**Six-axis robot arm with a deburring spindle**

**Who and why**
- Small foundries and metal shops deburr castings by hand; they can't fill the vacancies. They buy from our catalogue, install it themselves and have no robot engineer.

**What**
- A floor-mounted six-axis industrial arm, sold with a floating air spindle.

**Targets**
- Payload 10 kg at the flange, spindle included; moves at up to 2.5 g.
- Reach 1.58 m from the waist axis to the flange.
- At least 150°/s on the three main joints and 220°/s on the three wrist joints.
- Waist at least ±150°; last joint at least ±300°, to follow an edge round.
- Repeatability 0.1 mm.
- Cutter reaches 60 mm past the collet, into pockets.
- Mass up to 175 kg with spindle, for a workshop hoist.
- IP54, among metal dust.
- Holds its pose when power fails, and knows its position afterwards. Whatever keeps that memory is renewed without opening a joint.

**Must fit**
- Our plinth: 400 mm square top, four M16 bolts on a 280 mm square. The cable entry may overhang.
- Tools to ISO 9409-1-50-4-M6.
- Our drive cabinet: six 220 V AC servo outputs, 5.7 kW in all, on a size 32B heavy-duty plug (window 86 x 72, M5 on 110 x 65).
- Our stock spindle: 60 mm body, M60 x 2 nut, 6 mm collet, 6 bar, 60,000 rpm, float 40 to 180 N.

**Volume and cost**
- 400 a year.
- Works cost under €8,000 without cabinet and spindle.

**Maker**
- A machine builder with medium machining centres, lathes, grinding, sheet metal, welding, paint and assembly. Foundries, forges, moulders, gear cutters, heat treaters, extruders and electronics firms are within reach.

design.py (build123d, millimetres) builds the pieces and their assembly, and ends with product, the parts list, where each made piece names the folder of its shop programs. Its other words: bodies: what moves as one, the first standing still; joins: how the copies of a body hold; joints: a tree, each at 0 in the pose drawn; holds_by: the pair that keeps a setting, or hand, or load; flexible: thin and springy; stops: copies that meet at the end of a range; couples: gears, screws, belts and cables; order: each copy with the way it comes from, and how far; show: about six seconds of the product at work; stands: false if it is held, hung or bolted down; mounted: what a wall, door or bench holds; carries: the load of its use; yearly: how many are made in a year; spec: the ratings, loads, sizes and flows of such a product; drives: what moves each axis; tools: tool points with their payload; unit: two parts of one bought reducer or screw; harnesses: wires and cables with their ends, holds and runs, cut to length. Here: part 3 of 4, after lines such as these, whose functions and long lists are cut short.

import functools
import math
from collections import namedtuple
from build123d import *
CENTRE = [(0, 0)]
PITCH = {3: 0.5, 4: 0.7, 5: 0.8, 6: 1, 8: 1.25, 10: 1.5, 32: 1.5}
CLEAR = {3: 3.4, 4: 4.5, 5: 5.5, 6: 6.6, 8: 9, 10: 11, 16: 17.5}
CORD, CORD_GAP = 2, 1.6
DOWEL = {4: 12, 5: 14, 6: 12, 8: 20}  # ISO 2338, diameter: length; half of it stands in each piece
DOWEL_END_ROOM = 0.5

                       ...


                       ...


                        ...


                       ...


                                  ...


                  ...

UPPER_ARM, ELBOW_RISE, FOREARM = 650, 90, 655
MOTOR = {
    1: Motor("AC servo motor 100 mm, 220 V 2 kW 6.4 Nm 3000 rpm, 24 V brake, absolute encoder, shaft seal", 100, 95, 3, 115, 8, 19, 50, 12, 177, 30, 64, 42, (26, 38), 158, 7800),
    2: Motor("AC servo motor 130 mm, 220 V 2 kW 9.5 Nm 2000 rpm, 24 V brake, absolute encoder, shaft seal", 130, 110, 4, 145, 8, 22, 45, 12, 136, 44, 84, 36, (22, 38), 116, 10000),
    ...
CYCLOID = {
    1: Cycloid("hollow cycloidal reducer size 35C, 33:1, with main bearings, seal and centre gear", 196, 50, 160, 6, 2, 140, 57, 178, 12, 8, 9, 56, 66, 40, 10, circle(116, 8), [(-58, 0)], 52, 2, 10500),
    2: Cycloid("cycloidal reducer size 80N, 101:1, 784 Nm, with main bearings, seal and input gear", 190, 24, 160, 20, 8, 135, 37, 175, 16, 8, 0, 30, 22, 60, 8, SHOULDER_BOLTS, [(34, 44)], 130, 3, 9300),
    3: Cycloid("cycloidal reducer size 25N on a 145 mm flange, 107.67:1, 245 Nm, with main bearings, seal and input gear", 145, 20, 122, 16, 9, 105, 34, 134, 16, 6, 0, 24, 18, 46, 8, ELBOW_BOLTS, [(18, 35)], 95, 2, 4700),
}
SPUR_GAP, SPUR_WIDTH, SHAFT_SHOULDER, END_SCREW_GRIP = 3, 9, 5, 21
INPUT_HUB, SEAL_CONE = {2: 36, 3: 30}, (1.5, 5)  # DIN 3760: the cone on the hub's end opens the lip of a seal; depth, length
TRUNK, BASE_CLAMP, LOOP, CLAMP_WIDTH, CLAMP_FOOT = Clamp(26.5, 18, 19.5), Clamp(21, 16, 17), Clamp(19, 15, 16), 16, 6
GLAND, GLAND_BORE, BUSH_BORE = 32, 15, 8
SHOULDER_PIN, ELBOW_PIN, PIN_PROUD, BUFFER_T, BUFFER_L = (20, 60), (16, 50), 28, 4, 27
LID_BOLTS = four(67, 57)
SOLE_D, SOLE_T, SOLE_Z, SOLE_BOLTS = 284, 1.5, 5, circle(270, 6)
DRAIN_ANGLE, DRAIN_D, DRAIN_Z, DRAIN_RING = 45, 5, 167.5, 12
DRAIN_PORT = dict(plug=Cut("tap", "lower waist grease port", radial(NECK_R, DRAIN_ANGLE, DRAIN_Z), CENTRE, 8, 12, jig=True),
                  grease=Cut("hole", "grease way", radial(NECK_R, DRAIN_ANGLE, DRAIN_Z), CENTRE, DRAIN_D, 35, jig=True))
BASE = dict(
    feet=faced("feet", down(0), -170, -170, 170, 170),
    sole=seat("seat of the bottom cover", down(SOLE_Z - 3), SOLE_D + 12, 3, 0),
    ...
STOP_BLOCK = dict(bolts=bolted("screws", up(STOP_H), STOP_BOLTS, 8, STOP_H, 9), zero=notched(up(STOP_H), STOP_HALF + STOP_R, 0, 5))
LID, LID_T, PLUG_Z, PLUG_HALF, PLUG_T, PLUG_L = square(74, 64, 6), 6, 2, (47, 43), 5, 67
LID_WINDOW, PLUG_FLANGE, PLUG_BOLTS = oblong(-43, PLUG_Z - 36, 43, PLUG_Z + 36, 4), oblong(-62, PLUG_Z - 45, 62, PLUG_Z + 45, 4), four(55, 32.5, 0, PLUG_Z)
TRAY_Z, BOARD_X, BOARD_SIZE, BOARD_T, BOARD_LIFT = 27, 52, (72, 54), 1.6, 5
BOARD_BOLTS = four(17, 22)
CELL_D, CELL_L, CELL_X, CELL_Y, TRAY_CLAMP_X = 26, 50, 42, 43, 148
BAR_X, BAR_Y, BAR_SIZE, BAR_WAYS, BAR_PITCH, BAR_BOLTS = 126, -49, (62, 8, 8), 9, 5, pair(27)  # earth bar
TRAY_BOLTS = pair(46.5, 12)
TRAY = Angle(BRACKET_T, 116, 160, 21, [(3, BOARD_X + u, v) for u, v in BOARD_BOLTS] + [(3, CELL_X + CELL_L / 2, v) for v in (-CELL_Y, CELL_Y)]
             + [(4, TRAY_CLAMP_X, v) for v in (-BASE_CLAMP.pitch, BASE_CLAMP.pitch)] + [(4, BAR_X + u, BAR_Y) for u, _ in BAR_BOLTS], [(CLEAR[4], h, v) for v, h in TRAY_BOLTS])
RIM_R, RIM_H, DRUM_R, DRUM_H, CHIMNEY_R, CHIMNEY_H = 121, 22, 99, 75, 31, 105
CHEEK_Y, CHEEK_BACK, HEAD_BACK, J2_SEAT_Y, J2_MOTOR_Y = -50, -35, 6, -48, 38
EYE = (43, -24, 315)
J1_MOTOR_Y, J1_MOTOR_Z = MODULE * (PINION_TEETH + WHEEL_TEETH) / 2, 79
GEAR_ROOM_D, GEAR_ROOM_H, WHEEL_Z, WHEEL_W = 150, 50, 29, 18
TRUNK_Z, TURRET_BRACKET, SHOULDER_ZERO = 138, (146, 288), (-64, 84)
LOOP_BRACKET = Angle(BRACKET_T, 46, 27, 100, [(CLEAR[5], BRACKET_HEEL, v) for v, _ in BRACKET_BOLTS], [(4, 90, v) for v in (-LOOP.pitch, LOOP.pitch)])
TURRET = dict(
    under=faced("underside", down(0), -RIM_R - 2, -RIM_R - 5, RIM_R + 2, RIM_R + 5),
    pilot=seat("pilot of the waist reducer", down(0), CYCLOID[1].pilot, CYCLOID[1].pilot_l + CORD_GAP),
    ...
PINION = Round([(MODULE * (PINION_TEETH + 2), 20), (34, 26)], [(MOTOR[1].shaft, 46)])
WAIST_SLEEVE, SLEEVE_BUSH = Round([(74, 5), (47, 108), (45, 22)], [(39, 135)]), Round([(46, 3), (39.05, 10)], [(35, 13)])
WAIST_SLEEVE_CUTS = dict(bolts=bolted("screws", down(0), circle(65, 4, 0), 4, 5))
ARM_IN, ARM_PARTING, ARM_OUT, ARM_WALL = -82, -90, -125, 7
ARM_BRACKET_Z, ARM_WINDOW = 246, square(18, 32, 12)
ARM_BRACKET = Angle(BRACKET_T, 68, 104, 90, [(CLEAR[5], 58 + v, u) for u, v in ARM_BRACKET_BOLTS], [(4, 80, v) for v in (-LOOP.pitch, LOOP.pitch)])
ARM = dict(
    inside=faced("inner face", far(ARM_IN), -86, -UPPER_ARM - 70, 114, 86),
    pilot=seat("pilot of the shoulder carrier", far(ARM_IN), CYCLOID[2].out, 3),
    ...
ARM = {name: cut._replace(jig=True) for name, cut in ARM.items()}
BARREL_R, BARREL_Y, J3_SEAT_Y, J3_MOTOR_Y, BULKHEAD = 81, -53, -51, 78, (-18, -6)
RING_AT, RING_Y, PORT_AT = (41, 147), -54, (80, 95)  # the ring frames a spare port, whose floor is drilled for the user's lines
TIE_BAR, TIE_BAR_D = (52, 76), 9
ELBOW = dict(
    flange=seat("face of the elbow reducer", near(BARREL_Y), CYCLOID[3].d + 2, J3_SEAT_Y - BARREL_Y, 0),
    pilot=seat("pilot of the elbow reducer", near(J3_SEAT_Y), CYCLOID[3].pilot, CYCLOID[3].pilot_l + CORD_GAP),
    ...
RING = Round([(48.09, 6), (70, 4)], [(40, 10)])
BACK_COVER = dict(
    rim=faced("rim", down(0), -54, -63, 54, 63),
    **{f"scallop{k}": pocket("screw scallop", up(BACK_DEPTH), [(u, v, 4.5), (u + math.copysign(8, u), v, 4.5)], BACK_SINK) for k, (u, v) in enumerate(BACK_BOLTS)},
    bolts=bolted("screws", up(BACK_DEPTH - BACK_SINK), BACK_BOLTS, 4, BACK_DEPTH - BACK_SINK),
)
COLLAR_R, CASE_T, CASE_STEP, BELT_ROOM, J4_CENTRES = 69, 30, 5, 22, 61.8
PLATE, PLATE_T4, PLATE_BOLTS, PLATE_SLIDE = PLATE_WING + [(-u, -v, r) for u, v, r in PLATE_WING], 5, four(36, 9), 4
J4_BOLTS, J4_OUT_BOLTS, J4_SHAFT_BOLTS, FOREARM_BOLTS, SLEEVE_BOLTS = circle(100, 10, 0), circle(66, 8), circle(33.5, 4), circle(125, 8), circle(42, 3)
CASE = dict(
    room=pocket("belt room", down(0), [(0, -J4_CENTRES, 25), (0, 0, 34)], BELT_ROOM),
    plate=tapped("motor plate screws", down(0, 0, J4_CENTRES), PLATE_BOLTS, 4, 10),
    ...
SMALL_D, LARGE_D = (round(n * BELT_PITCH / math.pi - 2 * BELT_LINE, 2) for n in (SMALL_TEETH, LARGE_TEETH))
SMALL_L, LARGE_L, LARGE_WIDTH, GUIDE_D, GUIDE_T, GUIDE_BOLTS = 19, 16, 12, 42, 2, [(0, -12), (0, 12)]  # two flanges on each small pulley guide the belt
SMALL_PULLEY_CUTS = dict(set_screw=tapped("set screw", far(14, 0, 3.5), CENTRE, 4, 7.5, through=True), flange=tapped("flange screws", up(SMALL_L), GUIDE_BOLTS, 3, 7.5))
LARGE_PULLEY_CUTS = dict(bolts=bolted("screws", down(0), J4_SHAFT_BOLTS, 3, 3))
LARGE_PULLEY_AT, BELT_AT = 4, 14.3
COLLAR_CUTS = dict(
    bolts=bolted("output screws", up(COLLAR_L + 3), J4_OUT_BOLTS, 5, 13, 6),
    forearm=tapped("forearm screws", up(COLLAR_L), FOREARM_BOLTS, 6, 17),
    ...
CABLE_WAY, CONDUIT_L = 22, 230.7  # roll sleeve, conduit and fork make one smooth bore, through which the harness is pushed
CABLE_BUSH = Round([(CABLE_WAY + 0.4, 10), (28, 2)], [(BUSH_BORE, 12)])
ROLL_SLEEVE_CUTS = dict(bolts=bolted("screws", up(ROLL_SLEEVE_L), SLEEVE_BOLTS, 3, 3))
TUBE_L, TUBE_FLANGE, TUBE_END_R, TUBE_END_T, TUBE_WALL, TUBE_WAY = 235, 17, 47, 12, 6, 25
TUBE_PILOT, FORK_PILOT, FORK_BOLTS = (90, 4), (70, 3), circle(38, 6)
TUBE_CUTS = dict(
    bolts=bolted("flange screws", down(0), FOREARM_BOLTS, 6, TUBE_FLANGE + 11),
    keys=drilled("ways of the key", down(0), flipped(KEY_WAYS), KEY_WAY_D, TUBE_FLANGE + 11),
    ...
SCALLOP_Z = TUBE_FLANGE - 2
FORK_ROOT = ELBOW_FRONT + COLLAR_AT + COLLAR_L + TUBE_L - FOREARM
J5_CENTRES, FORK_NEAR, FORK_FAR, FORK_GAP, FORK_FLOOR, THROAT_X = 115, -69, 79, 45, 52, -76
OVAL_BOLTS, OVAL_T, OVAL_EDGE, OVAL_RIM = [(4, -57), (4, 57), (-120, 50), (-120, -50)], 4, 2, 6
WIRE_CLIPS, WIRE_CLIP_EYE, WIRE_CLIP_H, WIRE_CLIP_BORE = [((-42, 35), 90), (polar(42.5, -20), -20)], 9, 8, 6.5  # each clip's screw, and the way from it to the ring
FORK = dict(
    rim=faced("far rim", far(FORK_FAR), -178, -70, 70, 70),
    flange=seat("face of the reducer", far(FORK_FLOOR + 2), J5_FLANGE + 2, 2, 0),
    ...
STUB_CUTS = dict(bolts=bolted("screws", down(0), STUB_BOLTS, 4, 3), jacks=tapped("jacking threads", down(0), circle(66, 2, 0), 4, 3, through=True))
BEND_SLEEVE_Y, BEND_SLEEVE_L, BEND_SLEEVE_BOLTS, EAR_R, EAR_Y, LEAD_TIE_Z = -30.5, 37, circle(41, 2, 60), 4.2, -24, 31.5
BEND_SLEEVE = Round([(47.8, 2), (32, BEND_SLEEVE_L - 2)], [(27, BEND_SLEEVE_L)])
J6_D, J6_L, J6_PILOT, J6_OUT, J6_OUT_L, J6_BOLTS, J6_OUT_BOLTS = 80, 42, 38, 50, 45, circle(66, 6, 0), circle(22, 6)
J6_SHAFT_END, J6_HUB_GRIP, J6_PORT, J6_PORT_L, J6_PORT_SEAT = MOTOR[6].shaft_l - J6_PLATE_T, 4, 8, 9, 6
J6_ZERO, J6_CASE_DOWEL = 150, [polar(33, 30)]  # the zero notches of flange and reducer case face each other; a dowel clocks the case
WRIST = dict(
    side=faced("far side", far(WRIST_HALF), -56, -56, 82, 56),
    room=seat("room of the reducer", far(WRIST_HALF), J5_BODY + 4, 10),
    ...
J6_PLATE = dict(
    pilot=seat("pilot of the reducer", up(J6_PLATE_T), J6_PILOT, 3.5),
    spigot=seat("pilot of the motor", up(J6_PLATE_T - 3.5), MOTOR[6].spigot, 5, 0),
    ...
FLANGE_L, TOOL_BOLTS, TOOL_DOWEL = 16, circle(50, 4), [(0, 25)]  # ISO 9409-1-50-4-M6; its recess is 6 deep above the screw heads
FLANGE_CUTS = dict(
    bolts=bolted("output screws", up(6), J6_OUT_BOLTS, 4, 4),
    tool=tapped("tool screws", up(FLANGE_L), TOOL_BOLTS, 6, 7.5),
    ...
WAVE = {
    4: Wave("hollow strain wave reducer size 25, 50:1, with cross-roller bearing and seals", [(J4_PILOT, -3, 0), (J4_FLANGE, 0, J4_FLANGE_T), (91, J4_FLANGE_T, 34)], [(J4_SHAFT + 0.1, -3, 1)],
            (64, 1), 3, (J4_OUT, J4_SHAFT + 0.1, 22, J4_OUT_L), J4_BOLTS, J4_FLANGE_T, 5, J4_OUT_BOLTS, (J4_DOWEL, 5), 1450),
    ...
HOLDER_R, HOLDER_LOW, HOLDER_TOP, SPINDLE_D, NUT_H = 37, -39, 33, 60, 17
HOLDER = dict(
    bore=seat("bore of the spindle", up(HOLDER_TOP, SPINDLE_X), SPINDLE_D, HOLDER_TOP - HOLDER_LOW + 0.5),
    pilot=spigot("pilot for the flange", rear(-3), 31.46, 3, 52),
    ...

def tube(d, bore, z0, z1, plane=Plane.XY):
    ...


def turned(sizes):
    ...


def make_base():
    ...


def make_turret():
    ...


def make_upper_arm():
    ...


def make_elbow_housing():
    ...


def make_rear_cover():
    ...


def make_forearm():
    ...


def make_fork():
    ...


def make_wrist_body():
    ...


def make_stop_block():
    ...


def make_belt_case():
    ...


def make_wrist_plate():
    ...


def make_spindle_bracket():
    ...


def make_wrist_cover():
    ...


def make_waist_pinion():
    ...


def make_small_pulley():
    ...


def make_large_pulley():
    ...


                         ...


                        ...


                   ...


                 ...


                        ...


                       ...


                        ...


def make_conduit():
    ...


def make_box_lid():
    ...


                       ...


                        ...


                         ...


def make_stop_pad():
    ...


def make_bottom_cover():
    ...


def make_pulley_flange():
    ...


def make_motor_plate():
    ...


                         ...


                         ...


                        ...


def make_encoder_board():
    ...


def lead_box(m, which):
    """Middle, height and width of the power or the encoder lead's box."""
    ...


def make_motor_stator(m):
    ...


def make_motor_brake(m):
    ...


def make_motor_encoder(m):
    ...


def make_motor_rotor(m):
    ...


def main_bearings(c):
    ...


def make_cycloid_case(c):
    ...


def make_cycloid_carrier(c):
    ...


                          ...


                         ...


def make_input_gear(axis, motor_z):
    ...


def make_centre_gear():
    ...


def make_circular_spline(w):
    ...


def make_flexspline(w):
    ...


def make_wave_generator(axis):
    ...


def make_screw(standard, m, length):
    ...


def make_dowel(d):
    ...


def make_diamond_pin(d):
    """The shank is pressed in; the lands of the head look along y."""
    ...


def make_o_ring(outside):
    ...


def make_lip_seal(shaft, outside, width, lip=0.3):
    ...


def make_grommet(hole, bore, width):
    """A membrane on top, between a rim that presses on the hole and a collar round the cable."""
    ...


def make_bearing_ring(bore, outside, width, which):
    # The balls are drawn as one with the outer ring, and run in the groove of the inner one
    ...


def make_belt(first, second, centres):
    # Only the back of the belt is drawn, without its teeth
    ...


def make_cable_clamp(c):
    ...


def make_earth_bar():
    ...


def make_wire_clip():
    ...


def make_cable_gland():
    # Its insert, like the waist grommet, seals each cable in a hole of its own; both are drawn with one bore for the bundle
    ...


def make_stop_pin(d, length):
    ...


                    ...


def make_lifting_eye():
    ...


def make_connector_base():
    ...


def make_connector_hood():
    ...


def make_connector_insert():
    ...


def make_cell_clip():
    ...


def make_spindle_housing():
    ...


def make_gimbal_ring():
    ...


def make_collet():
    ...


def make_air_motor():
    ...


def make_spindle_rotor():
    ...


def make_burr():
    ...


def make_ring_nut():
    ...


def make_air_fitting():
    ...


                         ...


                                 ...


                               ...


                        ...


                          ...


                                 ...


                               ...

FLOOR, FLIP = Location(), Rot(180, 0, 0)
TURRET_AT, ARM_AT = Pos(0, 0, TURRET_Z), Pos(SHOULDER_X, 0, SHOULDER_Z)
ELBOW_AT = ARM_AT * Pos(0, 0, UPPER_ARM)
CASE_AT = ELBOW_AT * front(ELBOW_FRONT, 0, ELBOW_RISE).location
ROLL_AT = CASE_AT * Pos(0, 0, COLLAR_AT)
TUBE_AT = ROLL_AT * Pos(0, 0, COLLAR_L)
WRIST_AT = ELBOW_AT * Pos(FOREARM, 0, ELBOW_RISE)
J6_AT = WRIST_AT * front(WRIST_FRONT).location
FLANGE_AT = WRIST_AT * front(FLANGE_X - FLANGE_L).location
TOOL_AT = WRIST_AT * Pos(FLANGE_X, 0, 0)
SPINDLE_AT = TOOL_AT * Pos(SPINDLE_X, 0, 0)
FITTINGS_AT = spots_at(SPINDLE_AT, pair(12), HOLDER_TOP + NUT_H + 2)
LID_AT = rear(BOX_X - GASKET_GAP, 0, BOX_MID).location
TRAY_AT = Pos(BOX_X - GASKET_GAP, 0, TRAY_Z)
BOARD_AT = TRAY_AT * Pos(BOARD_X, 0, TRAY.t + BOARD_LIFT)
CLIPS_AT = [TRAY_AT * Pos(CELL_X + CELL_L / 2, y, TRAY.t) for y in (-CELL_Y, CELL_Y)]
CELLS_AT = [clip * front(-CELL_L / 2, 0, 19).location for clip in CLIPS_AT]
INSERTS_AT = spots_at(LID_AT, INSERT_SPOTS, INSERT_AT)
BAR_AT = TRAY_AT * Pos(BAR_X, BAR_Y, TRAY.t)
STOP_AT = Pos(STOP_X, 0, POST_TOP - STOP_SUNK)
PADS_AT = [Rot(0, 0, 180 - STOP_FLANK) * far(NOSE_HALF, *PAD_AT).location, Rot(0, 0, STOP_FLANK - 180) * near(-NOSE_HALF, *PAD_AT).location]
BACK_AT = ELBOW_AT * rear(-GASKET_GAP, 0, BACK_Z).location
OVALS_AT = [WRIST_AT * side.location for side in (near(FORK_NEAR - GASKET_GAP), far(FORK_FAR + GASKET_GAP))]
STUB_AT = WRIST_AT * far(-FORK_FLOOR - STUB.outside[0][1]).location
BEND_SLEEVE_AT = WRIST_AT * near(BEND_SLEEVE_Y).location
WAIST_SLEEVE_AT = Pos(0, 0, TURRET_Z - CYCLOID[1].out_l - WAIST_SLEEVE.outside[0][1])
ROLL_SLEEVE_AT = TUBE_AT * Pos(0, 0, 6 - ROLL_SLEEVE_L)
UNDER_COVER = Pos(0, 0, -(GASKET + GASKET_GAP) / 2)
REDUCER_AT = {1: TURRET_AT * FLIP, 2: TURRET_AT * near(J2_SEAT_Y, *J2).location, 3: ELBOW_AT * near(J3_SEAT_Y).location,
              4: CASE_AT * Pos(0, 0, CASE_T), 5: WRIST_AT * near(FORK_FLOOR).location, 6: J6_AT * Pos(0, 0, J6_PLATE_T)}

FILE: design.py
MOTOR_AT = {1: TURRET_AT * frame((0, J1_MOTOR_Y, J1_MOTOR_Z), (-1, 0, 0), (0, 0, -1)), 2: ARM_AT * frame((0, J2_MOTOR_Y, 0), (-1, 0, 0), (0, -1, 0)),
            3: ELBOW_AT * near(J3_MOTOR_Y).location, 4: CASE_AT * frame((0, J4_CENTRES, -PLATE_T4), (0, -1, 0), (0, 0, 1)),
            5: WRIST_AT * frame((-J5_CENTRES, FORK_FLOOR, 0), (-1, 0, 0), (0, 1, 0)), 6: J6_AT * Rot(0, 0, 180)}
PINION_AT = TURRET_AT * Pos(0, J1_MOTOR_Y, J1_MOTOR_Z - SHAFT_SHOULDER - PINION.inside[0][1]) * Rot(0, 0, 90)
PLATES_AT = [MOTOR_AT[n] * Rot(0, 0, 90) for n in (4, 5)]
PULLEYS_AT = [shaft * Pos(0, 0, SHAFT_SHOULDER) for shaft in (MOTOR_AT[4], MOTOR_AT[5], REDUCER_AT[5] * FLIP)]
LOOP_BRACKETS_AT = [TURRET_AT * frame((TURRET_BRACKET[0], HEAD_BACK, TURRET_BRACKET[1]), (0, 0, 1), (0, 1, 0)), ELBOW_AT * frame((0, J3_MOTOR_Y, -76), (0, 0, 1), (0, 1, 0))]
ARM_BRACKETS_AT = [ARM_AT * frame((0, ARM_IN, z), (0, 0, side), (0, 1, 0)) for z, side in ((ARM_BRACKET_Z, -1), (UPPER_ARM - ARM_BRACKET_Z, 1))]
TRUNK_CLAMP_AT = TURRET_AT * TURRET["clamp"].plane.location
LOOP_CLAMPS_AT = [LOOP_BRACKETS_AT[0] * front(LOOP_BRACKET.t, 0, LOOP_BRACKET.leg_holes[0][1]).location, *[at * rear(0, 0, ARM_BRACKET.leg_holes[0][1]).location for at in ARM_BRACKETS_AT],
                     LOOP_BRACKETS_AT[1] * rear(0, 0, LOOP_BRACKET.leg_holes[0][1]).location]
BASE_CLAMPS_AT = [at * Rot(0, 0, 90) for at in (TRAY_AT * Pos(TRAY_CLAMP_X, 0, TRAY.t), BASE["clamp"].plane.location)]
CLAMPS = [(at, LOOP) for at in LOOP_CLAMPS_AT] + [(BASE_CLAMPS_AT[0], BASE_CLAMP), (TRUNK_CLAMP_AT, TRUNK), (BASE_CLAMPS_AT[1], BASE_CLAMP)]
WIRE_CLIPS_AT = [WRIST_AT * FORK["clip"].plane.location * Pos(*spot) * Rot(0, 0, turn) * Pos(WIRE_CLIP_EYE, 0) for spot, turn in WIRE_CLIPS]
GLAND_AT, BUSH_AT = ELBOW_AT * ELBOW["port"].plane.location, WRIST_AT * front(FORK_ROOT + 2).location

# Screws are set in thread locker, grease plugs in thread sealant, and the earth screws bear on toothed washers. Machined joints without a
# gasket or O-ring, the bottom cover among them, get liquid sealant. None of these is drawn
# Screws that carry a link reach 1.5 to 2.5 diameters into cast aluminium, and are tightened there as class 8.8.
# name: standard, thread, length, places of the heads
SCREWS = {
    "J1 carrier screw": ("ISO4762", 10, 30, heads(FLOOR, BASE["carrier"])),
    "J2 carrier screw": ("ISO4762", 8, 45, heads(ARM_AT, ARM["bolts"], 1)),
    "J3 carrier screw": ("ISO4762", 8, 40, heads(ARM_AT, ARM["bolts2"], 1)),
    **{f"J{n} case screw": ("ISO4762", c.bolt, length, spots_at(REDUCER_AT[n], circle(c.circle, c.bolts), c.flange - c.sink)) for (n, c), length in zip(CYCLOID.items(), (55, 40, 35))},
    "J4 case screw": ("ISO4762", 4, 25, spots_at(REDUCER_AT[4], J4_BOLTS, WAVE[4].sink)),
    "J5 case screw": ("ISO4762", 4, 12, heads(WRIST_AT, FORK["reducer"], -WAVE[5].sink)),
    "J6 case screw": ("ISO4762", 4, 30, spots_at(REDUCER_AT[6], J6_BOLTS, WAVE[6].sink)),
    **{f"J{n} motor screw": ("ISO4762", m.bolt, length, spots_at(MOTOR_AT[n] * FLIP, circle(m.circle, 4), m.flange)) for (n, m), length in zip(MOTOR.items(), (25, 25, 20, 12, 12, 12))},
    "Pinion screw": ("ISO4762", 6, 16, [PINION_AT * FLIP * Pos(0, 0, 2)]),
    "Input gear screw": ("ISO4762", 6, 35, [MOTOR_AT[n] * Pos(0, 0, MOTOR[n].shaft_l + END_SCREW_GRIP) for n in (2, 3)]),

    "Wave generator screw": ("ISO4762", 3, 10, spots_at(REDUCER_AT[6], CENTRE, J6_SHAFT_END + J6_HUB_GRIP)),
    "J6 grease plug": ("ISO4026", J6_PORT, 8, spots_at(REDUCER_AT[6], CENTRE, J6_OUT_L - J6_PORT_L + 8)),
    "Waist sleeve screw": ("ISO4762", 4, 12, heads(WAIST_SLEEVE_AT, WAIST_SLEEVE_CUTS["bolts"])),
    "Bottom screw": ("ISO7380", 4, 8, heads(FLOOR, BASE["sole_bolts"], SOLE_T)),
    "Earth screw": ("ISO4762", 5, 8, heads(FLOOR, BASE["earth"], 1) + heads(ARM_AT, ARM["earth"], 1)),
    "Stop screw": ("ISO4762", 8, 35, heads(STOP_AT, STOP_BLOCK["bolts"])),
    "Lid screw": ("ISO4762", 5, 14, spots_at(LID_AT, LID_BOLTS, LID_T)),
    "Connector screw": ("ISO4762", 5, 10, spots_at(LID_AT, PLUG_BOLTS, LID_T + PLUG_T)),
    "Tray screw": ("ISO4762", 4, 8, spots_at(TRAY_AT * front(TRAY.t).location, TRAY_BOLTS)),
    "Earth bar screw": ("ISO4762", 4, 12, spots_at(BAR_AT, BAR_BOLTS, BAR_SIZE[2])),
    "Board screw": ("ISO4762", 3, 10, spots_at(BOARD_AT, BOARD_BOLTS, BOARD_T)),
    "Clip screw": ("ISO4762", 3, 6, [at * Pos(0, 0, 2.5) for at in CLIPS_AT]),
    "Blanking screw": ("ISO4762", 8, 12, heads(TURRET_AT, TURRET["rim"])),
    "Turret grease plug": ("ISO4026", 8, 8, heads(TURRET_AT, TURRET["grease"]) + heads(TURRET_AT, TURRET["vent"]) + heads(TURRET_AT, TURRET["fill"])),
    "Base grease plug": ("ISO4026", 8, 8, heads(FLOOR, DRAIN_PORT["plug"], -1)),
    "Arm grease plug": ("ISO4026", 8, 8, heads(ARM_AT, ARM["grease"], -1) + heads(ARM_AT, ARM["grease2"], -1)),
    "Elbow grease plug": ("ISO4026", 8, 8, heads(ELBOW_AT, ELBOW["vent"])),
    "Loop bracket screw": ("ISO4762", 5, 12, heads(TURRET_AT, TURRET["bracket"], LOOP_BRACKET.t) + heads(ELBOW_AT, ELBOW["bracket"], LOOP_BRACKET.t)),
    "Arm bracket screw": ("ISO4762", 5, 10, heads(ARM_AT, ARM["brackets"], ARM_BRACKET.t)),
    "Clamp screw": ("ISO4762", 4, 10, [at for place, clamp in CLAMPS for at in spots_at(place, pair(clamp.pitch), CLAMP_FOOT)]),
    "Rear cover screw": ("ISO4762", 4, 16, heads(BACK_AT, BACK_COVER["bolts"])),
    "Belt case screw": ("ISO4762", 6, 20, heads(CASE_AT, CASE["bolts"])),
    "Motor plate screw": ("ISO4762", 4, 12, heads(CASE_AT, CASE["plate"], PLATE_T4) + heads(WRIST_AT, FORK["plate"], PLATE_T4)),
    "Pulley set screw": ("ISO4026", 4, 6, [at for pulley in PULLEYS_AT for at in heads(pulley, SMALL_PULLEY_CUTS["set_screw"], -1)]),
    "Pulley flange screw": ("ISO10642", 3, 8, [at for pulley in PULLEYS_AT for at in heads(pulley, SMALL_PULLEY_CUTS["flange"], GUIDE_T)]),
    "Large pulley screw": ("ISO4762", 3, 8, heads(CASE_AT * Pos(0, 0, LARGE_PULLEY_AT), LARGE_PULLEY_CUTS["bolts"])),
    "Collar screw": ("ISO4762", 5, 16, heads(ROLL_AT, COLLAR_CUTS["bolts"])),
    "Roll sleeve screw": ("ISO4762", 3, 8, heads(ROLL_SLEEVE_AT, ROLL_SLEEVE_CUTS["bolts"])),
    "Forearm screw": ("ISO4762", 6, 30, spots_at(TUBE_AT, FOREARM_BOLTS, SCALLOP_Z)),
    "Fork screw": ("ISO4762", 6, 25, spots_at(TUBE_AT * Pos(0, 0, TUBE_L - FORK_PILOT[1] - TUBE_END_T) * FLIP, FORK_BOLTS)),
    "J5 output screw": ("ISO4762", 5, 12, heads(WRIST_AT, WRIST["bolts"])),
    "Stub screw": ("ISO7380", 4, 10, heads(STUB_AT, STUB_CUTS["bolts"])),
    "Bend sleeve screw": ("ISO7380", 3, 8, heads(WRIST_AT, WRIST["sleeve"], BEND_SLEEVE.outside[0][1])),
    "Wire clip screw": ("ISO4762", 3, 6, heads(WRIST_AT, FORK["clip"], 2)),
    "Wrist cover screw": ("ISO10642", 4, 12, [at for cover in OVALS_AT for at in spots_at(cover, OVAL_BOLTS, OVAL_T)]),
    "Wrist plate screw": ("ISO4762", 5, 12, heads(J6_AT, J6_PLATE["bolts"])),
    "Flange screw": ("ISO4762", 4, 12, heads(FLANGE_AT, FLANGE_CUTS["bolts"])),
    "Tool screw": ("ISO4762", 6, 12, heads(TOOL_AT, HOLDER["bolts"])),
}
# name: outside diameter, place
O_RINGS = {
    **{f"J{n} case O-ring": (c.pilot, REDUCER_AT[n] * Pos(0, 0, -c.pilot_l - CORD_GAP / 2)) for n, c in CYCLOID.items()},
    **{f"J{n} carrier O-ring": (c.ring + CORD, REDUCER_AT[n] * Pos(0, 0, c.out_l - CORD_GAP / 2)) for n, c in CYCLOID.items()},
    **{f"J{n} motor O-ring": (MOTOR[n].spigot, MOTOR_AT[n] * Pos(0, 0, MOTOR[n].spigot_h + CORD_GAP / 2)) for n in (1, 2)},
    "J1 drain O-ring": (DRAIN_RING, heads(FLOOR, BASE["drain"], CORD_GAP / 2)[0]),
}


def screws(name): return [place * make_screw(*SCREWS[name][:3]) for place in SCREWS[name][3]]
def o_ring(name): return O_RINGS[name][1] * make_o_ring(O_RINGS[name][0])
def each(places, piece): return [place * piece for place in places]


if __name__ == "__main__":
    assembly = Compound(children=[
        FLOOR * make_base(),  # Base-1
        Pos(0, 0, SOLE_Z - SOLE_T) * make_bottom_cover(),  # Bottom cover-1
        STOP_AT * make_stop_block(),  # Stop block-1
        *each(PADS_AT, make_stop_pad()),  # Stop pad
        LID_AT * make_box_lid(),  # Box lid-1
        LID_AT * UNDER_COVER * make_lid_gasket(),  # Lid gasket-1
        LID_AT * Pos(0, 0, LID_T) * make_connector_base(),  # Connector base-1
        LID_AT * Pos(0, 0, LID_T) * make_connector_hood(),  # Connector hood-1
        *each(INSERTS_AT, make_connector_insert()),  # Connector insert
        TRAY_AT * make_battery_tray(),  # Battery tray-1
        BOARD_AT * make_encoder_board(),  # Encoder board-1
        *each(spots_at(BOARD_AT, BOARD_BOLTS), tube(6, 3.2, -BOARD_LIFT, 0)),  # Board spacer
        *each(CLIPS_AT, make_cell_clip()),  # Cell clip
        *each(CELLS_AT, tube(CELL_D, 0, 0, CELL_L)),  # Cell
        BAR_AT * make_earth_bar(),  # Earth bar-1
        *each(BASE_CLAMPS_AT, make_cable_clamp(BASE_CLAMP)),  # Base clamp
        TRUNK_CLAMP_AT * make_cable_clamp(TRUNK),  # Trunk clamp-1
        WAIST_SLEEVE_AT * make_waist_sleeve(),  # Waist sleeve-1
        WAIST_SLEEVE_AT * Pos(0, 0, -SLEEVE_BUSH.outside[0][1]) * turned(SLEEVE_BUSH),  # Sleeve bush-1
        *each(diamonds(FLOOR, BASE["dowel"]) + diamonds(ARM_AT, ARM["dowel"]) + diamonds(ARM_AT, ARM["dowel2"]), make_diamond_pin(8)),  # Carrier dowel
        TURRET_AT * make_turret(),  # Turret-1
        TURRET_AT * Pos(*EYE) * make_lifting_eye(),  # Lifting eye-1
        TURRET_AT * Pos(0, 0, CHIMNEY_H - 9) * make_grommet(48, TRUNK.bore, 8),  # Waist grommet-1
        TURRET_AT * Rot(0, 0, 90) * make_centre_gear(),  # J1 centre gear-1
        TURRET_AT * Pos(0, 0, GEAR_ROOM_H) * make_bearing_ring(55, 72, 9, "inner"),  # Gear bearing inner-1
        TURRET_AT * Pos(0, 0, GEAR_ROOM_H) * make_bearing_ring(55, 72, 9, "outer"),  # Gear bearing outer-1
        TURRET_AT * down(GEAR_ROOM_H + 18).location * make_lip_seal(45, 55, 7),  # Sleeve seal-1
        PINION_AT * make_waist_pinion(),  # Waist pinion-1
        PINION_AT * tube(24, CLEAR[6], -2, 0),  # Pinion washer-1
        REDUCER_AT[2] * Rot(0, 0, 180) * make_input_gear(2, J2_SEAT_Y - J2_MOTOR_Y),  # J2 input gear-1
        ARM_AT * make_upper_arm(),  # Upper arm-1
        *each(heads(ARM_AT, ARM["pin"]), make_stop_pin(*SHOULDER_PIN)),  # Stop pin
        *each(heads(ARM_AT, ARM["pin"]), make_buffer(SHOULDER_PIN[0])),  # Stop buffer
        *each(heads(ARM_AT, ARM["pins"]), make_stop_pin(*ELBOW_PIN)),  # Elbow stop pin
        *each(heads(ARM_AT, ARM["pins"]), make_buffer(ELBOW_PIN[0])),  # Elbow stop buffer
        *each(heads(ARM_AT, ARM["bolts2"]) + heads(ARM_AT, ARM["bolts"]), tube(13, 8.1, 0, 1)),  # Bonded seal
        *each(LOOP_BRACKETS_AT, make_loop_bracket()),  # Loop bracket
        *each(ARM_BRACKETS_AT, make_arm_bracket()),  # Arm bracket
        *each(LOOP_CLAMPS_AT, make_cable_clamp(LOOP)),  # Loop clamp
        ELBOW_AT * make_elbow_housing(),  # Elbow housing-1
        REDUCER_AT[3] * make_input_gear(3, J3_SEAT_Y - J3_MOTOR_Y),  # J3 input gear-1
        ELBOW_AT * near(BULKHEAD[0] + 7).location * make_lip_seal(INPUT_HUB[3], 42, 7),  # Input seal-1
        ELBOW_AT * near(RING_Y + RING.outside[0][1], *RING_AT).location * make_elbow_ring(),  # Elbow ring-1
        ELBOW_AT * near(RING_Y + 4, *RING_AT).location * make_grommet(RING.inside[0][0], 22, 6),  # Ring grommet-1
        GLAND_AT * make_cable_gland(),  # Cable gland-1
        BACK_AT * make_rear_cover(),  # Rear cover-1
        BACK_AT * UNDER_COVER * make_rear_gasket(),  # Rear gasket-1
        CASE_AT * make_belt_case(),  # Belt case-1
        *each(dowels(ELBOW_AT, ELBOW["dowels"]), make_dowel(5)),  # Case dowel
        *each(PLATES_AT, make_motor_plate()),  # Motor plate
        *each(PULLEYS_AT, make_small_pulley()),  # Small pulley
        *each(PULLEYS_AT, Pos(0, 0, SMALL_L) * make_pulley_flange()),  # Pulley flange
        CASE_AT * Pos(0, 0, LARGE_PULLEY_AT) * make_large_pulley(),  # Large pulley-1
        MOTOR_AT[4] * Pos(0, 0, BELT_AT) * make_belt(SMALL_D, LARGE_D, J4_CENTRES),  # J4 belt-1
        ROLL_AT * make_collar(),  # Collar-1
        ROLL_SLEEVE_AT * make_roll_sleeve(),  # Roll sleeve-1
        TUBE_AT * make_forearm(),  # Forearm-1
        TUBE_AT * Pos(0, 0, TUBE_L - FORK_PILOT[1] - CONDUIT_L) * make_conduit(),  # Conduit-1
        *each(dowels(ROLL_AT, COLLAR_CUTS["dowel2"]) + dowels(TUBE_AT, TUBE_CUTS["dowel"]) + dowels(TUBE_AT, TUBE_CUTS["dowel2"]), make_dowel(5)),  # Forearm dowel
        WRIST_AT * make_fork(),  # Fork-1
        BUSH_AT * turned(CABLE_BUSH),  # Cable bush-1
        MOTOR_AT[5] * Pos(0, 0, BELT_AT) * Rot(0, 0, 180) * make_belt(SMALL_D, SMALL_D, J5_CENTRES),  # J5 belt-1
        *each(OVALS_AT, make_wrist_cover()),  # Wrist cover
        *each([at * UNDER_COVER for at in OVALS_AT], make_wrist_gasket()),  # Wrist gasket
        *each(WIRE_CLIPS_AT, make_wire_clip()),  # Wire clip
        STUB_AT * make_stub(),  # Stub-1
        STUB_AT * Pos(0, 0, 13) * make_bearing_ring(40, 52, 7, "inner"),  # Wrist bearing inner-1
        STUB_AT * Pos(0, 0, 13) * make_bearing_ring(40, 52, 7, "outer"),  # Wrist bearing outer-1
        WRIST_AT * make_wrist_body(),  # Wrist body-1
        BEND_SLEEVE_AT * make_bend_sleeve(),  # Bend sleeve-1
        J6_AT * make_wrist_plate(),  # Wrist plate-1
        *each(dowels(WRIST_AT, WRIST["dowels"]) + spots_at(REDUCER_AT[6], J6_CASE_DOWEL, -6), make_dowel(4)),  # Plate dowel
        *each([at for n in (5, 6) for at in spots_at(REDUCER_AT[n], WAVE[n].dowel[0], WAVE[n].out[3] - DOWEL[4] / 2 + DOWEL_END_ROOM)], make_dowel(4)),  # Wrist dowel
        FLANGE_AT * make_tool_flange(),  # Tool flange-1
        *each(spots_at(FLANGE_AT, TOOL_DOWEL, FLANGE_L - 6), make_dowel(6)),  # Tool dowel
        TOOL_AT * make_spindle_bracket(),  # Spindle bracket-1
        SPINDLE_AT * make_spindle_housing(),  # Spindle housing-1
        SPINDLE_AT * make_air_motor(),  # Air motor-1
        SPINDLE_AT * make_spindle_rotor(),  # Spindle rotor-1
        SPINDLE_AT * make_gimbal_ring(),  # Gimbal ring-1
        SPINDLE_AT * make_collet(),  # Collet-1
        SPINDLE_AT * make_burr(),  # Burr-1
        SPINDLE_AT * Pos(0, 0, HOLDER_TOP) * make_ring_nut(),  # Ring nut-1
        *each(FITTINGS_AT, make_air_fitting()),  # Air fitting
        MOTOR_AT[1] * make_motor_stator(MOTOR[1]),  # J1 stator-1
        MOTOR_AT[1] * make_motor_brake(MOTOR[1]),  # J1 brake-1
        MOTOR_AT[1] * make_motor_encoder(MOTOR[1]),  # J1 encoder-1
        MOTOR_AT[1] * Rot(0, 0, 90) * make_motor_rotor(MOTOR[1]),  # J1 rotor-1
        REDUCER_AT[1] * make_cycloid_case(CYCLOID[1]),  # J1 reducer case-1
        REDUCER_AT[1] * make_cycloid_carrier(CYCLOID[1]),  # J1 carrier-1
        *each([REDUCER_AT[1] * Pos(0, 0, z) for z in main_bearings(CYCLOID[1])], make_main_bearing(CYCLOID[1])),  # J1 main bearing
        REDUCER_AT[1] * down(CYCLOID[1].flange + CYCLOID[1].nose).location * make_output_seal(CYCLOID[1]),  # J1 output seal-1
        MOTOR_AT[2] * make_motor_stator(MOTOR[2]),  # J2 stator-1
        MOTOR_AT[2] * make_motor_brake(MOTOR[2]),  # J2 brake-1
        MOTOR_AT[2] * make_motor_encoder(MOTOR[2]),  # J2 encoder-1
        MOTOR_AT[2] * make_motor_rotor(MOTOR[2]),  # J2 rotor-1
        REDUCER_AT[2] * make_cycloid_case(CYCLOID[2]),  # J2 reducer case-1
        REDUCER_AT[2] * make_cycloid_carrier(CYCLOID[2]),  # J2 carrier-1
        *each([REDUCER_AT[2] * Pos(0, 0, z) for z in main_bearings(CYCLOID[2])], make_main_bearing(CYCLOID[2])),  # J2 main bearing
        REDUCER_AT[2] * down(CYCLOID[2].flange + CYCLOID[2].nose).location * make_output_seal(CYCLOID[2]),  # J2 output seal-1
        MOTOR_AT[3] * make_motor_stator(MOTOR[3]),  # J3 stator-1
        MOTOR_AT[3] * make_motor_brake(MOTOR[3]),  # J3 brake-1
        MOTOR_AT[3] * make_motor_encoder(MOTOR[3]),  # J3 encoder-1
        MOTOR_AT[3] * make_motor_rotor(MOTOR[3]),  # J3 rotor-1
        REDUCER_AT[3] * make_cycloid_case(CYCLOID[3]),  # J3 reducer case-1
        REDUCER_AT[3] * make_cycloid_carrier(CYCLOID[3]),  # J3 carrier-1
        *each([REDUCER_AT[3] * Pos(0, 0, z) for z in main_bearings(CYCLOID[3])], make_main_bearing(CYCLOID[3])),  # J3 main bearing
        REDUCER_AT[3] * down(CYCLOID[3].flange + CYCLOID[3].nose).location * make_output_seal(CYCLOID[3]),  # J3 output seal-1
        MOTOR_AT[4] * make_motor_stator(MOTOR[4]),  # J4 stator-1
        MOTOR_AT[4] * make_motor_brake(MOTOR[4]),  # J4 brake-1
        MOTOR_AT[4] * make_motor_encoder(MOTOR[4]),  # J4 encoder-1
        MOTOR_AT[4] * make_motor_rotor(MOTOR[4]),  # J4 rotor-1
        REDUCER_AT[4] * make_circular_spline(WAVE[4]),  # J4 circular spline-1
        REDUCER_AT[4] * make_flexspline(WAVE[4]),  # J4 flexspline-1
        REDUCER_AT[4] * make_wave_generator(4),  # J4 wave generator-1
        MOTOR_AT[5] * make_motor_stator(MOTOR[5]),  # J5 stator-1
        MOTOR_AT[5] * make_motor_brake(MOTOR[5]),  # J5 brake-1
        MOTOR_AT[5] * make_motor_encoder(MOTOR[5]),  # J5 encoder-1
        MOTOR_AT[5] * make_motor_rotor(MOTOR[5]),  # J5 rotor-1
        REDUCER_AT[5] * make_circular_spline(WAVE[5]),  # J5 circular spline-1
        REDUCER_AT[5] * make_flexspline(WAVE[5]),  # J5 flexspline-1
        REDUCER_AT[5] * make_wave_generator(5),  # J5 wave generator-1
        MOTOR_AT[6] * make_motor_stator(MOTOR[6]),  # J6 stator-1
        MOTOR_AT[6] * make_motor_brake(MOTOR[6]),  # J6 brake-1
        MOTOR_AT[6] * make_motor_encoder(MOTOR[6]),  # J6 encoder-1
        MOTOR_AT[6] * make_motor_rotor(MOTOR[6]),  # J6 rotor-1
        REDUCER_AT[6] * make_circular_spline(WAVE[6]),  # J6 circular spline-1
        REDUCER_AT[6] * make_flexspline(WAVE[6]),  # J6 flexspline-1
        REDUCER_AT[6] * Rot(0, 0, 180) * make_wave_generator(6),  # J6 wave generator-1
        o_ring("J1 case O-ring"),  # J1 case O-ring-1
        o_ring("J2 case O-ring"),  # J2 case O-ring-1
        o_ring("J3 case O-ring"),  # J3 case O-ring-1
        o_ring("J1 carrier O-ring"),  # J1 carrier O-ring-1
        o_ring("J2 carrier O-ring"),  # J2 carrier O-ring-1
        o_ring("J3 carrier O-ring"),  # J3 carrier O-ring-1
        o_ring("J1 motor O-ring"),  # J1 motor O-ring-1
        o_ring("J2 motor O-ring"),  # J2 motor O-ring-1
        o_ring("J1 drain O-ring"),  # J1 drain O-ring-1
        *screws("J1 carrier screw"),  # J1 carrier screw
        *screws("J2 carrier screw"),  # J2 carrier screw
        *screws("J3 carrier screw"),  # J3 carrier screw
        *screws("J1 case screw"),  # J1 case screw
        *screws("J2 case screw"),  # J2 case screw
        *screws("J3 case screw"),  # J3 case screw
        *screws("J4 case screw"),  # J4 case screw
        *screws("J5 case screw"),  # J5 case screw
        *screws("J6 case screw"),  # J6 case screw
        *screws("J1 motor screw"),  # J1 motor screw
        *screws("J2 motor screw"),  # J2 motor screw
        *screws("J3 motor screw"),  # J3 motor screw
        *screws("J4 motor screw"),  # J4 motor screw
        *screws("J5 motor screw"),  # J5 motor screw
        *screws("J6 motor screw"),  # J6 motor screw
        *screws("Pinion screw"),  # Pinion screw
        *screws("Input gear screw"),  # Input gear screw
        *screws("Wave generator screw"),  # Wave generator screw
        *screws("J6 grease plug"),  # J6 grease plug
        *screws("Waist sleeve screw"),  # Waist sleeve screw
        *screws("Bottom screw"),  # Bottom screw
        *screws("Earth screw"),  # Earth screw
        *screws("Stop screw"),  # Stop screw
        *screws("Lid screw"),  # Lid screw
        *screws("Connector screw"),  # Connector screw
        *screws("Tray screw"),  # Tray screw
        *screws("Earth bar screw"),  # Earth bar screw
        *screws("Board screw"),  # Board screw
        *screws("Clip screw"),  # Clip screw
        *screws("Blanking screw"),  # Blanking screw
        *screws("Turret grease plug"),  # Turret grease plug
        *screws("Base grease plug"),  # Base grease plug
        *screws("Arm grease plug"),  # Arm grease plug
        *screws("Elbow grease plug"),  # Elbow grease plug
        *screws("Loop bracket screw"),  # Loop bracket screw
        *screws("Arm bracket screw"),  # Arm bracket screw
        *screws("Clamp screw"),  # Clamp screw
        *screws("Rear cover screw"),  # Rear cover screw
        *screws("Belt case screw"),  # Belt case screw
        *screws("Motor plate screw"),  # Motor plate screw
        *screws("Pulley set screw"),  # Pulley set screw
        *screws("Pulley flange screw"),  # Pulley flange screw
        *screws("Large pulley screw"),  # Large pulley screw
        *screws("Collar screw"),  # Collar screw
        *screws("Roll sleeve screw"),  # Roll sleeve screw
        *screws("Forearm screw"),  # Forearm screw
        *screws("Fork screw"),  # Fork screw
        *screws("J5 output screw"),  # J5 output screw
        *screws("Stub screw"),  # Stub screw
        *screws("Bend sleeve screw"),  # Bend sleeve screw
        *screws("Wire clip screw"),  # Wire clip screw
        *screws("Wrist cover screw"),  # Wrist cover screw
        *screws("Wrist plate screw"),  # Wrist plate screw
        *screws("Flange screw"),  # Flange screw
        *screws("Tool screw"),  # Tool screw
    ])


# ---------------------------------------------------------------- wiring
# The cabinet is left out. Through the base's connector it supplies:
#   motors    six servo drivers on a 310 V link from 220 V mains, 5.7 kVA; U, V and W of each on the upper insert, currents as in PHASES, three times as much for seconds
#   brakes    24 V 4 A; one switched output for each, on the upper insert; without current the springs apply them
#   encoders  5 V 1 A and one RS-485 pair for each, on the lower insert, and from the encoder board by a screened cable to each motor;
#             each screen's drain has a contact of its own, and the board's screws take it to the earthed tray
#   earth     the upper insert's leading PE contact, to the earth bar on the tray, and from there to the base, the upper arm and each motor
# Two 3.6 V cells beside the encoder board keep the turn counts, 0.6 mA in all; a diode and 100 ohms behind each bar charging and limit a short
# to 35 mA. The cabinet's breaker and the drivers' and supplies' current limits protect the other wires. The stop buttons of cabinet and pendant open two
# contactors in series ahead of the drivers and the brake supply. The spindle's air ends at its two fittings: hoses belong to the user's dress pack; a locked regulator and valve come with the arm, packed loose like the sling, and none of the three is among the pieces.
# Outside the castings every conductor has a jacket. Under the waist grommet the cables are stripped to their cores and screened data pairs, which take the twist
# in a greased braid. This hangs free from the grommet down the axis to the clamp on the base's shelf. Roll and bend are crossed by such cores and pairs too.
def encoder_nets(n): return ["+5V", "GND", f"SD{n}+", f"SD{n}-", "VBAT", "GND", "SCREEN"]


ENCODER_SUPPLY = ("+5V", "GND", "VBAT")
SIGNAL_NETS = ["+5V", "GND"] + [net for n in MOTOR for net in encoder_nets(n)[2:4]] + ["SCREEN"]
PHASES = {1: (2.5, 9, 10.5), 2: (2.5, 9, 10.5), 3: (0.75, 4.5, 7), 4: (0.34, 2.6, 6), 5: (0.25, 1.5, 5.6), 6: (0.25, 0.9, 5.6)}  # mm2, amps, jacket
BRAKE_AMPS = {1: 0.8, 2: 0.9, 3: 0.5, 4: 0.3, 5: 0.3, 6: 0.25}
ENCODER_CORES = [("red", 0.1), ("black", 0.1), ("blue", 0.01), ("violet", 0.01), ("orange", 0.001), ("brown", 0.001), ("grey", 0)]
# For the power and the encoder socket of each motor: the plug, the side of its box in the motor's frame, and the exit of an angled plug.
SOCKETS = {
    1: [("M17 6", (0, -1, 0)), ("M12 8", (0, -1, 0))],
    2: [("M17 6", (0, -1, 0), (0, 0, 1)), ("M12 8", (0, -1, 0))],
    3: [("M17 6", (1, 0, 0), (0, -1, 0)), ("M12 8", (0, -1, 0))],
    4: [("lead", (0, -1, 0)), ("lead", (0, -1, 0))],
    5: [("lead", (0, -1, 0)), ("lead", (0, -1, 0))],
    6: [("lead", (0, 1, 0)), ("lead", (0, 1, 0))],
}
# Plug pairs lie behind the elbow's rear cover and under the near wrist cover.
ELBOW_PLUG_Z = {"power 5": 116, "power 6": 125, "encoder 5": 134, "encoder 6": 143, "encoder 4": 152, "power 4": 161}
WRIST_PLUG_Z = {"power 5": -28, "encoder 5": -14, "encoder 6": 14, "power 6": 28}
ON_BENCH = {"after": "Base clamp-1"}  # the tray is wired in the open; the harness is then threaded up the arm, and the lid follows it into the base


def motor_ends(*axes):
    ends = {}
    for n in axes:
        for which, part, (plug, side, *angled) in zip(("power", "encoder"), ("stator", "encoder"), SOCKETS[n]):
            middle, height, width = lead_box(MOTOR[n], which)
            mouth = middle + Vector(side) * (height if side[0] else width) / 2 + Vector(0 if side[0] else 1, 0, 0)
            ends[f"{which} {n}"] = {"on": f"J{n} {part}-1", "by": plug, "at": point(MOTOR_AT[n], *mouth), "out": way(MOTOR_AT[n], *side),
                                    "fitted_in_place": True, "keyed": "length of the branch and a numbered sleeve", **({"exit": way(MOTOR_AT[n], *angled[0])} if angled else {"row": way(MOTOR_AT[n], 0, not side[1], abs(side[1]))})}
    return ends


def power_cores(n, before=0):
    amps = PHASES[n][1]
    cores = [(f"U{n}", "red", amps), (f"V{n}", "white", amps), (f"W{n}", "black", amps), (f"BK{n}+", "brown", BRAKE_AMPS[n]), (f"BK{n}-", "blue", BRAKE_AMPS[n]), ("PE", "green-yellow", 0)]
    return [[net, str(before + k), str(k), *core] for k, (net, *core) in enumerate(cores, 1)]


def encoder_cores(n, before=0):
    return [[net, str(before + k), str(k), *core] for k, (net, core) in enumerate(zip(encoder_nets(n), ENCODER_CORES), 1)]


def core_size(n, net): return min(PHASES[n][0], 0.5) if net.startswith("BK") else PHASES[n][0]


def loose_cores(n):
    return [[net, f"bar.{n}" if net == "PE" else f"supply.{5 * n - 5 + int(k)}", f"jackets.{core}", f"{core_size(n, net)} mm2 flex {colour}", amps] for net, core, k, colour, amps in power_cores(n, 6 * n - 6)]


def power_cable(n, source, before=0):
    cores = [[net, a, b, f"{colour} {core_size(n, net)} mm2", amps] for net, a, b, colour, amps in power_cores(n, before)]
    return {"kind": f"4x{PHASES[n][0]}+2x{core_size(n, 'BK')} torsion robot cable", "d": PHASES[n][2], "from": source, "to": f"power {n}", "cores": cores}

def encoder_wires(n, source, target):
    """The supply cores of an encoder cable without its jacket. Source and target are (end, pins before the first)."""
    return [[net, *(f"{end}.{before + int(k)}" for end, before in (source, target)), f"AWG28 flex PTFE {colour}", amps] for net, _, k, colour, amps in encoder_cores(n) if net in ENCODER_SUPPLY]


def data_pair(n, source, target):
    """Its data pair, which has a screen and a thin sheath of its own."""
    cores = [[net, *(str(before + int(k)) for _, before in (source, target)), *core] for net, _, k, *core in encoder_cores(n) if net not in ENCODER_SUPPLY]
    return {"kind": "2x0.08 screened twisted-pair torsion robot cable", "d": 2.5, "from": source[0], "to": target[0], "cores": cores}


def board_to_waist(n): return ("low axes" if n < 4 else "high axes", 7 * ((n - 1) % 3)), ("jackets", 30 + 7 * n)
def encoder_cable(n, source, before=0): return {"kind": "7x0.08 screened twisted-pair torsion robot cable", "d": 4.4, "from": source, "to": f"encoder {n}", "cores": encoder_cores(n, before)}
def insert_end(k): return {"on": "Connector base-1", "drawn": f"Connector insert-{k}", "by": "heavy-duty 40", "at": point(INSERTS_AT[k - 1]), "out": [1, 0, 0], "row": [0, 1, 0], "amps": 16, "fitted_in_place": True}
def bar_end(ways): return {"on": "Earth bar-1", "by": "ferrule", "at": point(BAR_AT, ways * BAR_PITCH, BAR_SIZE[1] / 2, BAR_SIZE[2] / 2), "out": [0, 1, 0], "row": [1, 0, 0], "pitch": BAR_PITCH}
def clamped(copy, place, height): return {"by": copy, "at": point(place, 0, 0, height), "along": way(place, 0, 1, 0)}
def covered(cover, *via): return {"via": list(via), "cover": cover}
def braided(*via): return covered("braid", *via)
def lead_plug(name): return "Leads {1}.{0} plug".format(*name.split())
def inline(name, mate): return {"by": "Micro-Fit 2x3" if "power" in name else "Micro-Fit 2x4", "mates": mate, "keyed": "numbered sleeve"}
def elbow_plug(name, out, mate): return inline(name, mate) | {"at": point(ELBOW_AT, -2, 0, ELBOW_PLUG_Z[name]), "out": [0, out, 0], "row": [1, 0, 0], "body": "elbow", "fitted_in_place": out > 0}
def wrist_plug(name, out, mate): return inline(name, mate) | {"at": point(WRIST_AT, -108, -61, WRIST_PLUG_Z[name]), "out": [out, 0, 0], "row": [0, 0, 1], "body": "forearm", "fitted_in_place": out < 0}


def light_cores(*axes):
    """Loose cores, and a screened pair for the encoder's data. Each axis is its number and the ends at which its power and its encoder begin."""
    wires, cables = [], []
    for n, power, encoder in axes:
        signal = (encoder, 0), (f"encoder {n}", 0)
        wires += [[net, f"{power}.{a}", f"power {n}.{b}", f"{PHASES[n][0]} mm2 flex {colour}", amps] for net, a, b, colour, amps in power_cores(n)] + encoder_wires(n, *signal)
        cables.append(data_pair(n, *signal))
    return {"wires": wires, "cables": cables}


def leads(n, runs, **holds):
    """The small motors come with leads."""
    plugs = {f"{which} plug": elbow_plug(f"{which} {n}", -1, f"Arm.{which} {n}") if n == 4 else wrist_plug(f"{which} {n}", 1, f"Forearm.{which} {n}") for which in ("power", "encoder")}
    return {"name": f"Leads {n}", "after": "Earth screw-1", "ends": plugs | motor_ends(n), "holds": holds, "runs": runs, **light_cores((n, "power plug", "encoder plug"))}


HARNESSES = [
    {"name": "Arm", "after": "Earth screw-1",
     "ends": {"supply": insert_end(1) | ON_BENCH, **{name: {"board": "Encoder board-1", "ref": ref, "keyed": "numbered sleeve"} | ON_BENCH for name, ref in (("low axes", "J1"), ("high axes", "J2"))},
              "bar": bar_end(0.5) | ON_BENCH, "earth": {"on": "Earth screw-1", "by": "ring M5", "at": point(heads(FLOOR, BASE["earth"])[0]), "out": [-1, 0, 0], "row": [0, 0, -1]},
              "jackets": {"by": "strip", "body": "turret", "at": point(TURRET_AT, 0, 0, CHIMNEY_H - 12), "along": [0, 0, 1]},
              "arm earth": {"on": "Earth screw-2", "by": "ring M5", "at": point(heads(ARM_AT, ARM["earth"])[0]), "out": [0, 0, -1], "row": [0, 1, 0]},
              **motor_ends(1, 2, 3), **{name: elbow_plug(name, 1, f"Forearm.{name} in" if name in WRIST_PLUG_Z else lead_plug(name)) for name in ELBOW_PLUG_Z}},
     "holds": {"trunk": clamped("Trunk clamp-1", TRUNK_CLAMP_AT, TRUNK.height), "gland": {"by": "Cable gland-1", "at": point(GLAND_AT, 0, 0, 13), "along": [0, 1, 0]},
               **{name: clamped(f"Loop clamp-{k}", LOOP_CLAMPS_AT[k - 1], LOOP.height) for k, name in enumerate(("loop 1", "loop 2", "loop 3", "loop 4"), 1)},
               **{name: clamped(f"Base clamp-{k}", BASE_CLAMPS_AT[k - 1], BASE_CLAMP.height) for k, name in enumerate(("tray", "shelf"), 1)}},
     "runs": [covered("ties", "supply", 160, "tray"), ["low axes", 63, "tray"], ["high axes", 63, "tray"], ["bar", 60, "tray"],
              ["tray", 230, [-25, -35, 60], [-55, -65, 95], [-50, -62, 135], "earth"],
              braided("tray", 330, [-22, 25, 48], [-26, 65, 48], [18, 96, 44], [75, 70, 40], [102, 26, 38], "shelf"),  # this slack lies still, and lets lid and tray come out by 100 for new cells
              braided("shelf", 325, [20, 0, 53], [0, 0, 100], [0, 0, 200], "jackets"),
              ["jackets", 45, "trunk"], ["loop 2", 125, [155, -62, 722], "arm earth"],
              ["trunk", 160, [-30, -15, 450], "power 1"], ["trunk", 195, [-25, 0, 490], "encoder 1"],
              ["trunk", 255, [15, 18, 450], [59, 50, 492], "power 2"], ["trunk", 385, [15, 20, 460], [59, 60, 515], [75, 200, 530], "encoder 2"],
              braided("trunk", 325, [10, 15, 460], [65, 22, 528], [125, 40, 540], "loop 1"),
              braided("loop 1", 470, [140, 215, 625], "loop 2"), braided("loop 2", 205, [133, -62, 773], "loop 3"), braided("loop 3", 470, [133, 255, 922], "loop 4"),
              braided("loop 4", 320, [155, 110, 1022], [188, 100, 1075], [208, 112, 1160], "gland"),
              ["loop 4", 150, [165, 125, 1015], "power 3"], ["loop 4", 200, [160, 125, 1020], [178, 190, 1022], "encoder 3"],
              *[["gland", 54 + round(0.6 * z), point(ELBOW_AT, 22, 38, z - 3), name] for name, z in ELBOW_PLUG_Z.items()]],
     "wires": [wire for n in MOTOR for wire in loose_cores(n) + encoder_wires(n, *board_to_waist(n))]
     + [["PE", f"bar.{k}", end, "2.5 mm2 flex green-yellow"] for k, end in enumerate(("jackets.37", "earth.1"), 7)],
     "cables": [power_cable(n, "jackets", 6 * n - 6) for n in MOTOR] + [encoder_cable(n, *board_to_waist(n)[1]) for n in MOTOR] + [data_pair(n, *board_to_waist(n)) for n in MOTOR]
     + [{"kind": "1x2.5 robot cable", "d": 4.9, "from": "jackets", "to": "arm earth", "cores": [["PE", "37", "1", "green-yellow", 0]]}]},
    {"name": "Forearm", "after": "Forearm screw-8",
     "ends": {**{f"{name} in": elbow_plug(name, -1, f"Arm.{name}") for name in WRIST_PLUG_Z}, **{name: wrist_plug(name, -1, lead_plug(name)) for name in WRIST_PLUG_Z}},
     "holds": {"tie": {"tie": "Elbow housing-1", "at": point(ELBOW_AT, TIE_BAR[0], -8, TIE_BAR[1] + (TIE_BAR_D + BUSH_BORE) / 2), "along": [0, 1, 0]},
               "bush": {"by": "Cable bush-1", "at": point(BUSH_AT, 0, 0, 5), "along": [1, 0, 0], "after": "Cable bush-1"}},
     "runs": [*[covered("twisted", f"{name} in", ELBOW_PLUG_Z[name] - 22, point(ELBOW_AT, 24, -39, ELBOW_PLUG_Z[name] - 20), "tie") for name in WRIST_PLUG_Z],
              braided("tie", 475, point(ELBOW_AT, 85, 28, ELBOW_RISE - 15), point(ROLL_SLEEVE_AT, 0, 0, -20), point(TUBE_AT), "bush"),
              *[covered("twisted", "bush", 101 + abs(z) / 2, point(WRIST_AT, -157, -35, z), name) for name, z in WRIST_PLUG_Z.items()]],
     **light_cores(*[(n, f"power {n} in", f"encoder {n} in") for n in (5, 6)])},
    leads(4, [covered("twisted", "power plug", 170, point(ELBOW_AT, 30, -37, 150), point(ELBOW_AT, 100, -37, 122), "power 4"),
              covered("twisted", "encoder plug", 85, point(ELBOW_AT, 18, -34, 138), "encoder 4")]),
    leads(5, [covered("twisted", "power plug", 150, point(WRIST_AT, -90, -45, -38), point(WRIST_AT, -135, 10, -40), "power 5"),
              covered("twisted", "encoder plug", 125, point(WRIST_AT, -84, -60, -28), point(WRIST_AT, -100, -45, -36), point(WRIST_AT, -140, -42, -34), "encoder 5")]),
    leads(6, [["power plug", 62, "clip 1"], ["encoder plug", 68, "clip 1"], braided("clip 1", 137, point(WRIST_AT, 0, -62, 46), point(WRIST_AT, 43, -62, 25), "clip 2"),
              braided("clip 2", 230, *[point(WRIST_AT, x, -62, z) for x, z in ((0, -44), (-43, -3), (-12, 32))], "tie"),
              braided("tie", 102, *[point(WRIST_AT, *at) for at in ((12, -61, -13), (-3, -59, -14), (-10, -52, -2), (-3, -42, 8), (6, -31, 4))], "split"),
              braided("split", 38, point(WRIST_AT, 27, -23, -20), "power 6"), braided("split", 46, point(WRIST_AT, -5, -21, -22), "encoder 6")],
          **{f"clip {k}": clamped(f"Wire clip-{k}", at, WIRE_CLIP_H) for k, at in enumerate(WIRE_CLIPS_AT, 1)}, split={"at": point(WRIST_AT, 12, -23.5, -15), "along": [0, 0, 1]},
          tie={"tie": "Bend sleeve-1", "at": point(BEND_SLEEVE_AT, (BEND_SLEEVE.outside[1][0] + WIRE_CLIP_BORE) / 2, 0, LEAD_TIE_Z), "along": [0, 0, 1]}),
    {"name": "Inlet earth", "after": "Earth bar screw-1",
     "ends": {"inlet": {"on": "Connector insert-1", "by": "ferrule", "at": point(INSERTS_AT[0], 38), "out": [1, 0, 0]}, "bar": bar_end(-(BAR_WAYS // 2))},
     "runs": [["inlet", 150, [-110, -22, 70], "bar"]], "wires": [["PE", "inlet.1", "bar.1", "2.5 mm2 flex green-yellow"]]},
    {"name": "Signals", "after": "Board screw-1",
     "ends": {"cabinet": insert_end(2), "board": {"board": "Encoder board-1", "ref": "J3"}}, "runs": [covered("twisted", "cabinet", 66, "board")],
     "wires": [[net, f"cabinet.{k}", f"board.{k}", f"AWG24 {colour}", 0.6 if k < 3 else 0.01] for k, (net, colour) in enumerate(zip(SIGNAL_NETS, ["red", "black"] + 6 * ["blue", "violet"] + ["grey"]), 1)]},
    *[{"name": f"Cell {letter}", "after": f"Cell-{k}",
       "ends": {"cell": {"on": f"Cell-{k}", "by": "lead", "at": point(CELLS_AT[k - 1]), "out": [-1, 0, 0]}, "board": {"board": "Encoder board-1", "ref": f"J{k + 3}", "keyed": "either cell may take either socket"}},
       "runs": [["cell", 42, "board"]], "wires": [[f"CELL_{letter}", "cell.1", "board.1", "AWG26 red", 0.001], ["GND", "cell.2", "board.2", "AWG26 black", 0.001]]} for k, letter in enumerate("AB", 1)],
]


# ---------------------------------------------------------------- the product
RED, GREY, DARK, STEEL = "#ee1515 paint", "#4c4a4d paint", "#484c48 paint", "blackened steel"


def made(name, material, finish): return {name: {"folder": name.lower().replace(" ", "_"), "material": material, "finish": finish}}
def bought(name, finish, material, grams, threads=()): return {"bought": name, "finish": finish, "material": material, "grams": round(grams, 1), **({"threads": threads} if threads else {})}
def thread(m, spots, z0, z1, male=False, pitch=None): return [{"male": male, "d": m, "pitch": pitch or PITCH[m], "from": [u, v, z0], "to": [u, v, z1]} for u, v in spots]
def copies(name, last=None, first=1): return [f"{name}-{k}" for k in range(first, (last or len(SCREWS[name][3])) + 1)]
def one(*names): return [f"{name}-1" for name in names]
def motor(n): return one(f"J{n} stator", f"J{n} brake", f"J{n} encoder")
def case(n): return one(f"J{n} reducer case", f"J{n} output seal") + copies(f"J{n} main bearing", 2)
def wave(n): return one(f"J{n} circular spline", f"J{n} flexspline", f"J{n} wave generator")
def pulley(k): return [f"{name}-{k}" for name in ("Small pulley", "Pulley set screw", "Pulley flange")] + copies("Pulley flange screw", 2 * k, 2 * k - 1)
def put(names, side, travel=60): return {"put": [names] if isinstance(names, str) else names, "from": side, "travel": travel}
def hinge(name, on, moves, place, axis, limits=None): return {"name": name, "type": "hinge", "on": on, "moves": moves, "at": point(place), "axis": axis, **({"range": limits} if limits else {})}


def screw_in(name, last=None, first=1):
    _, _, length, places = SCREWS[name]
    return put(copies(name, last, first), way(places[first - 1]), length + 5)
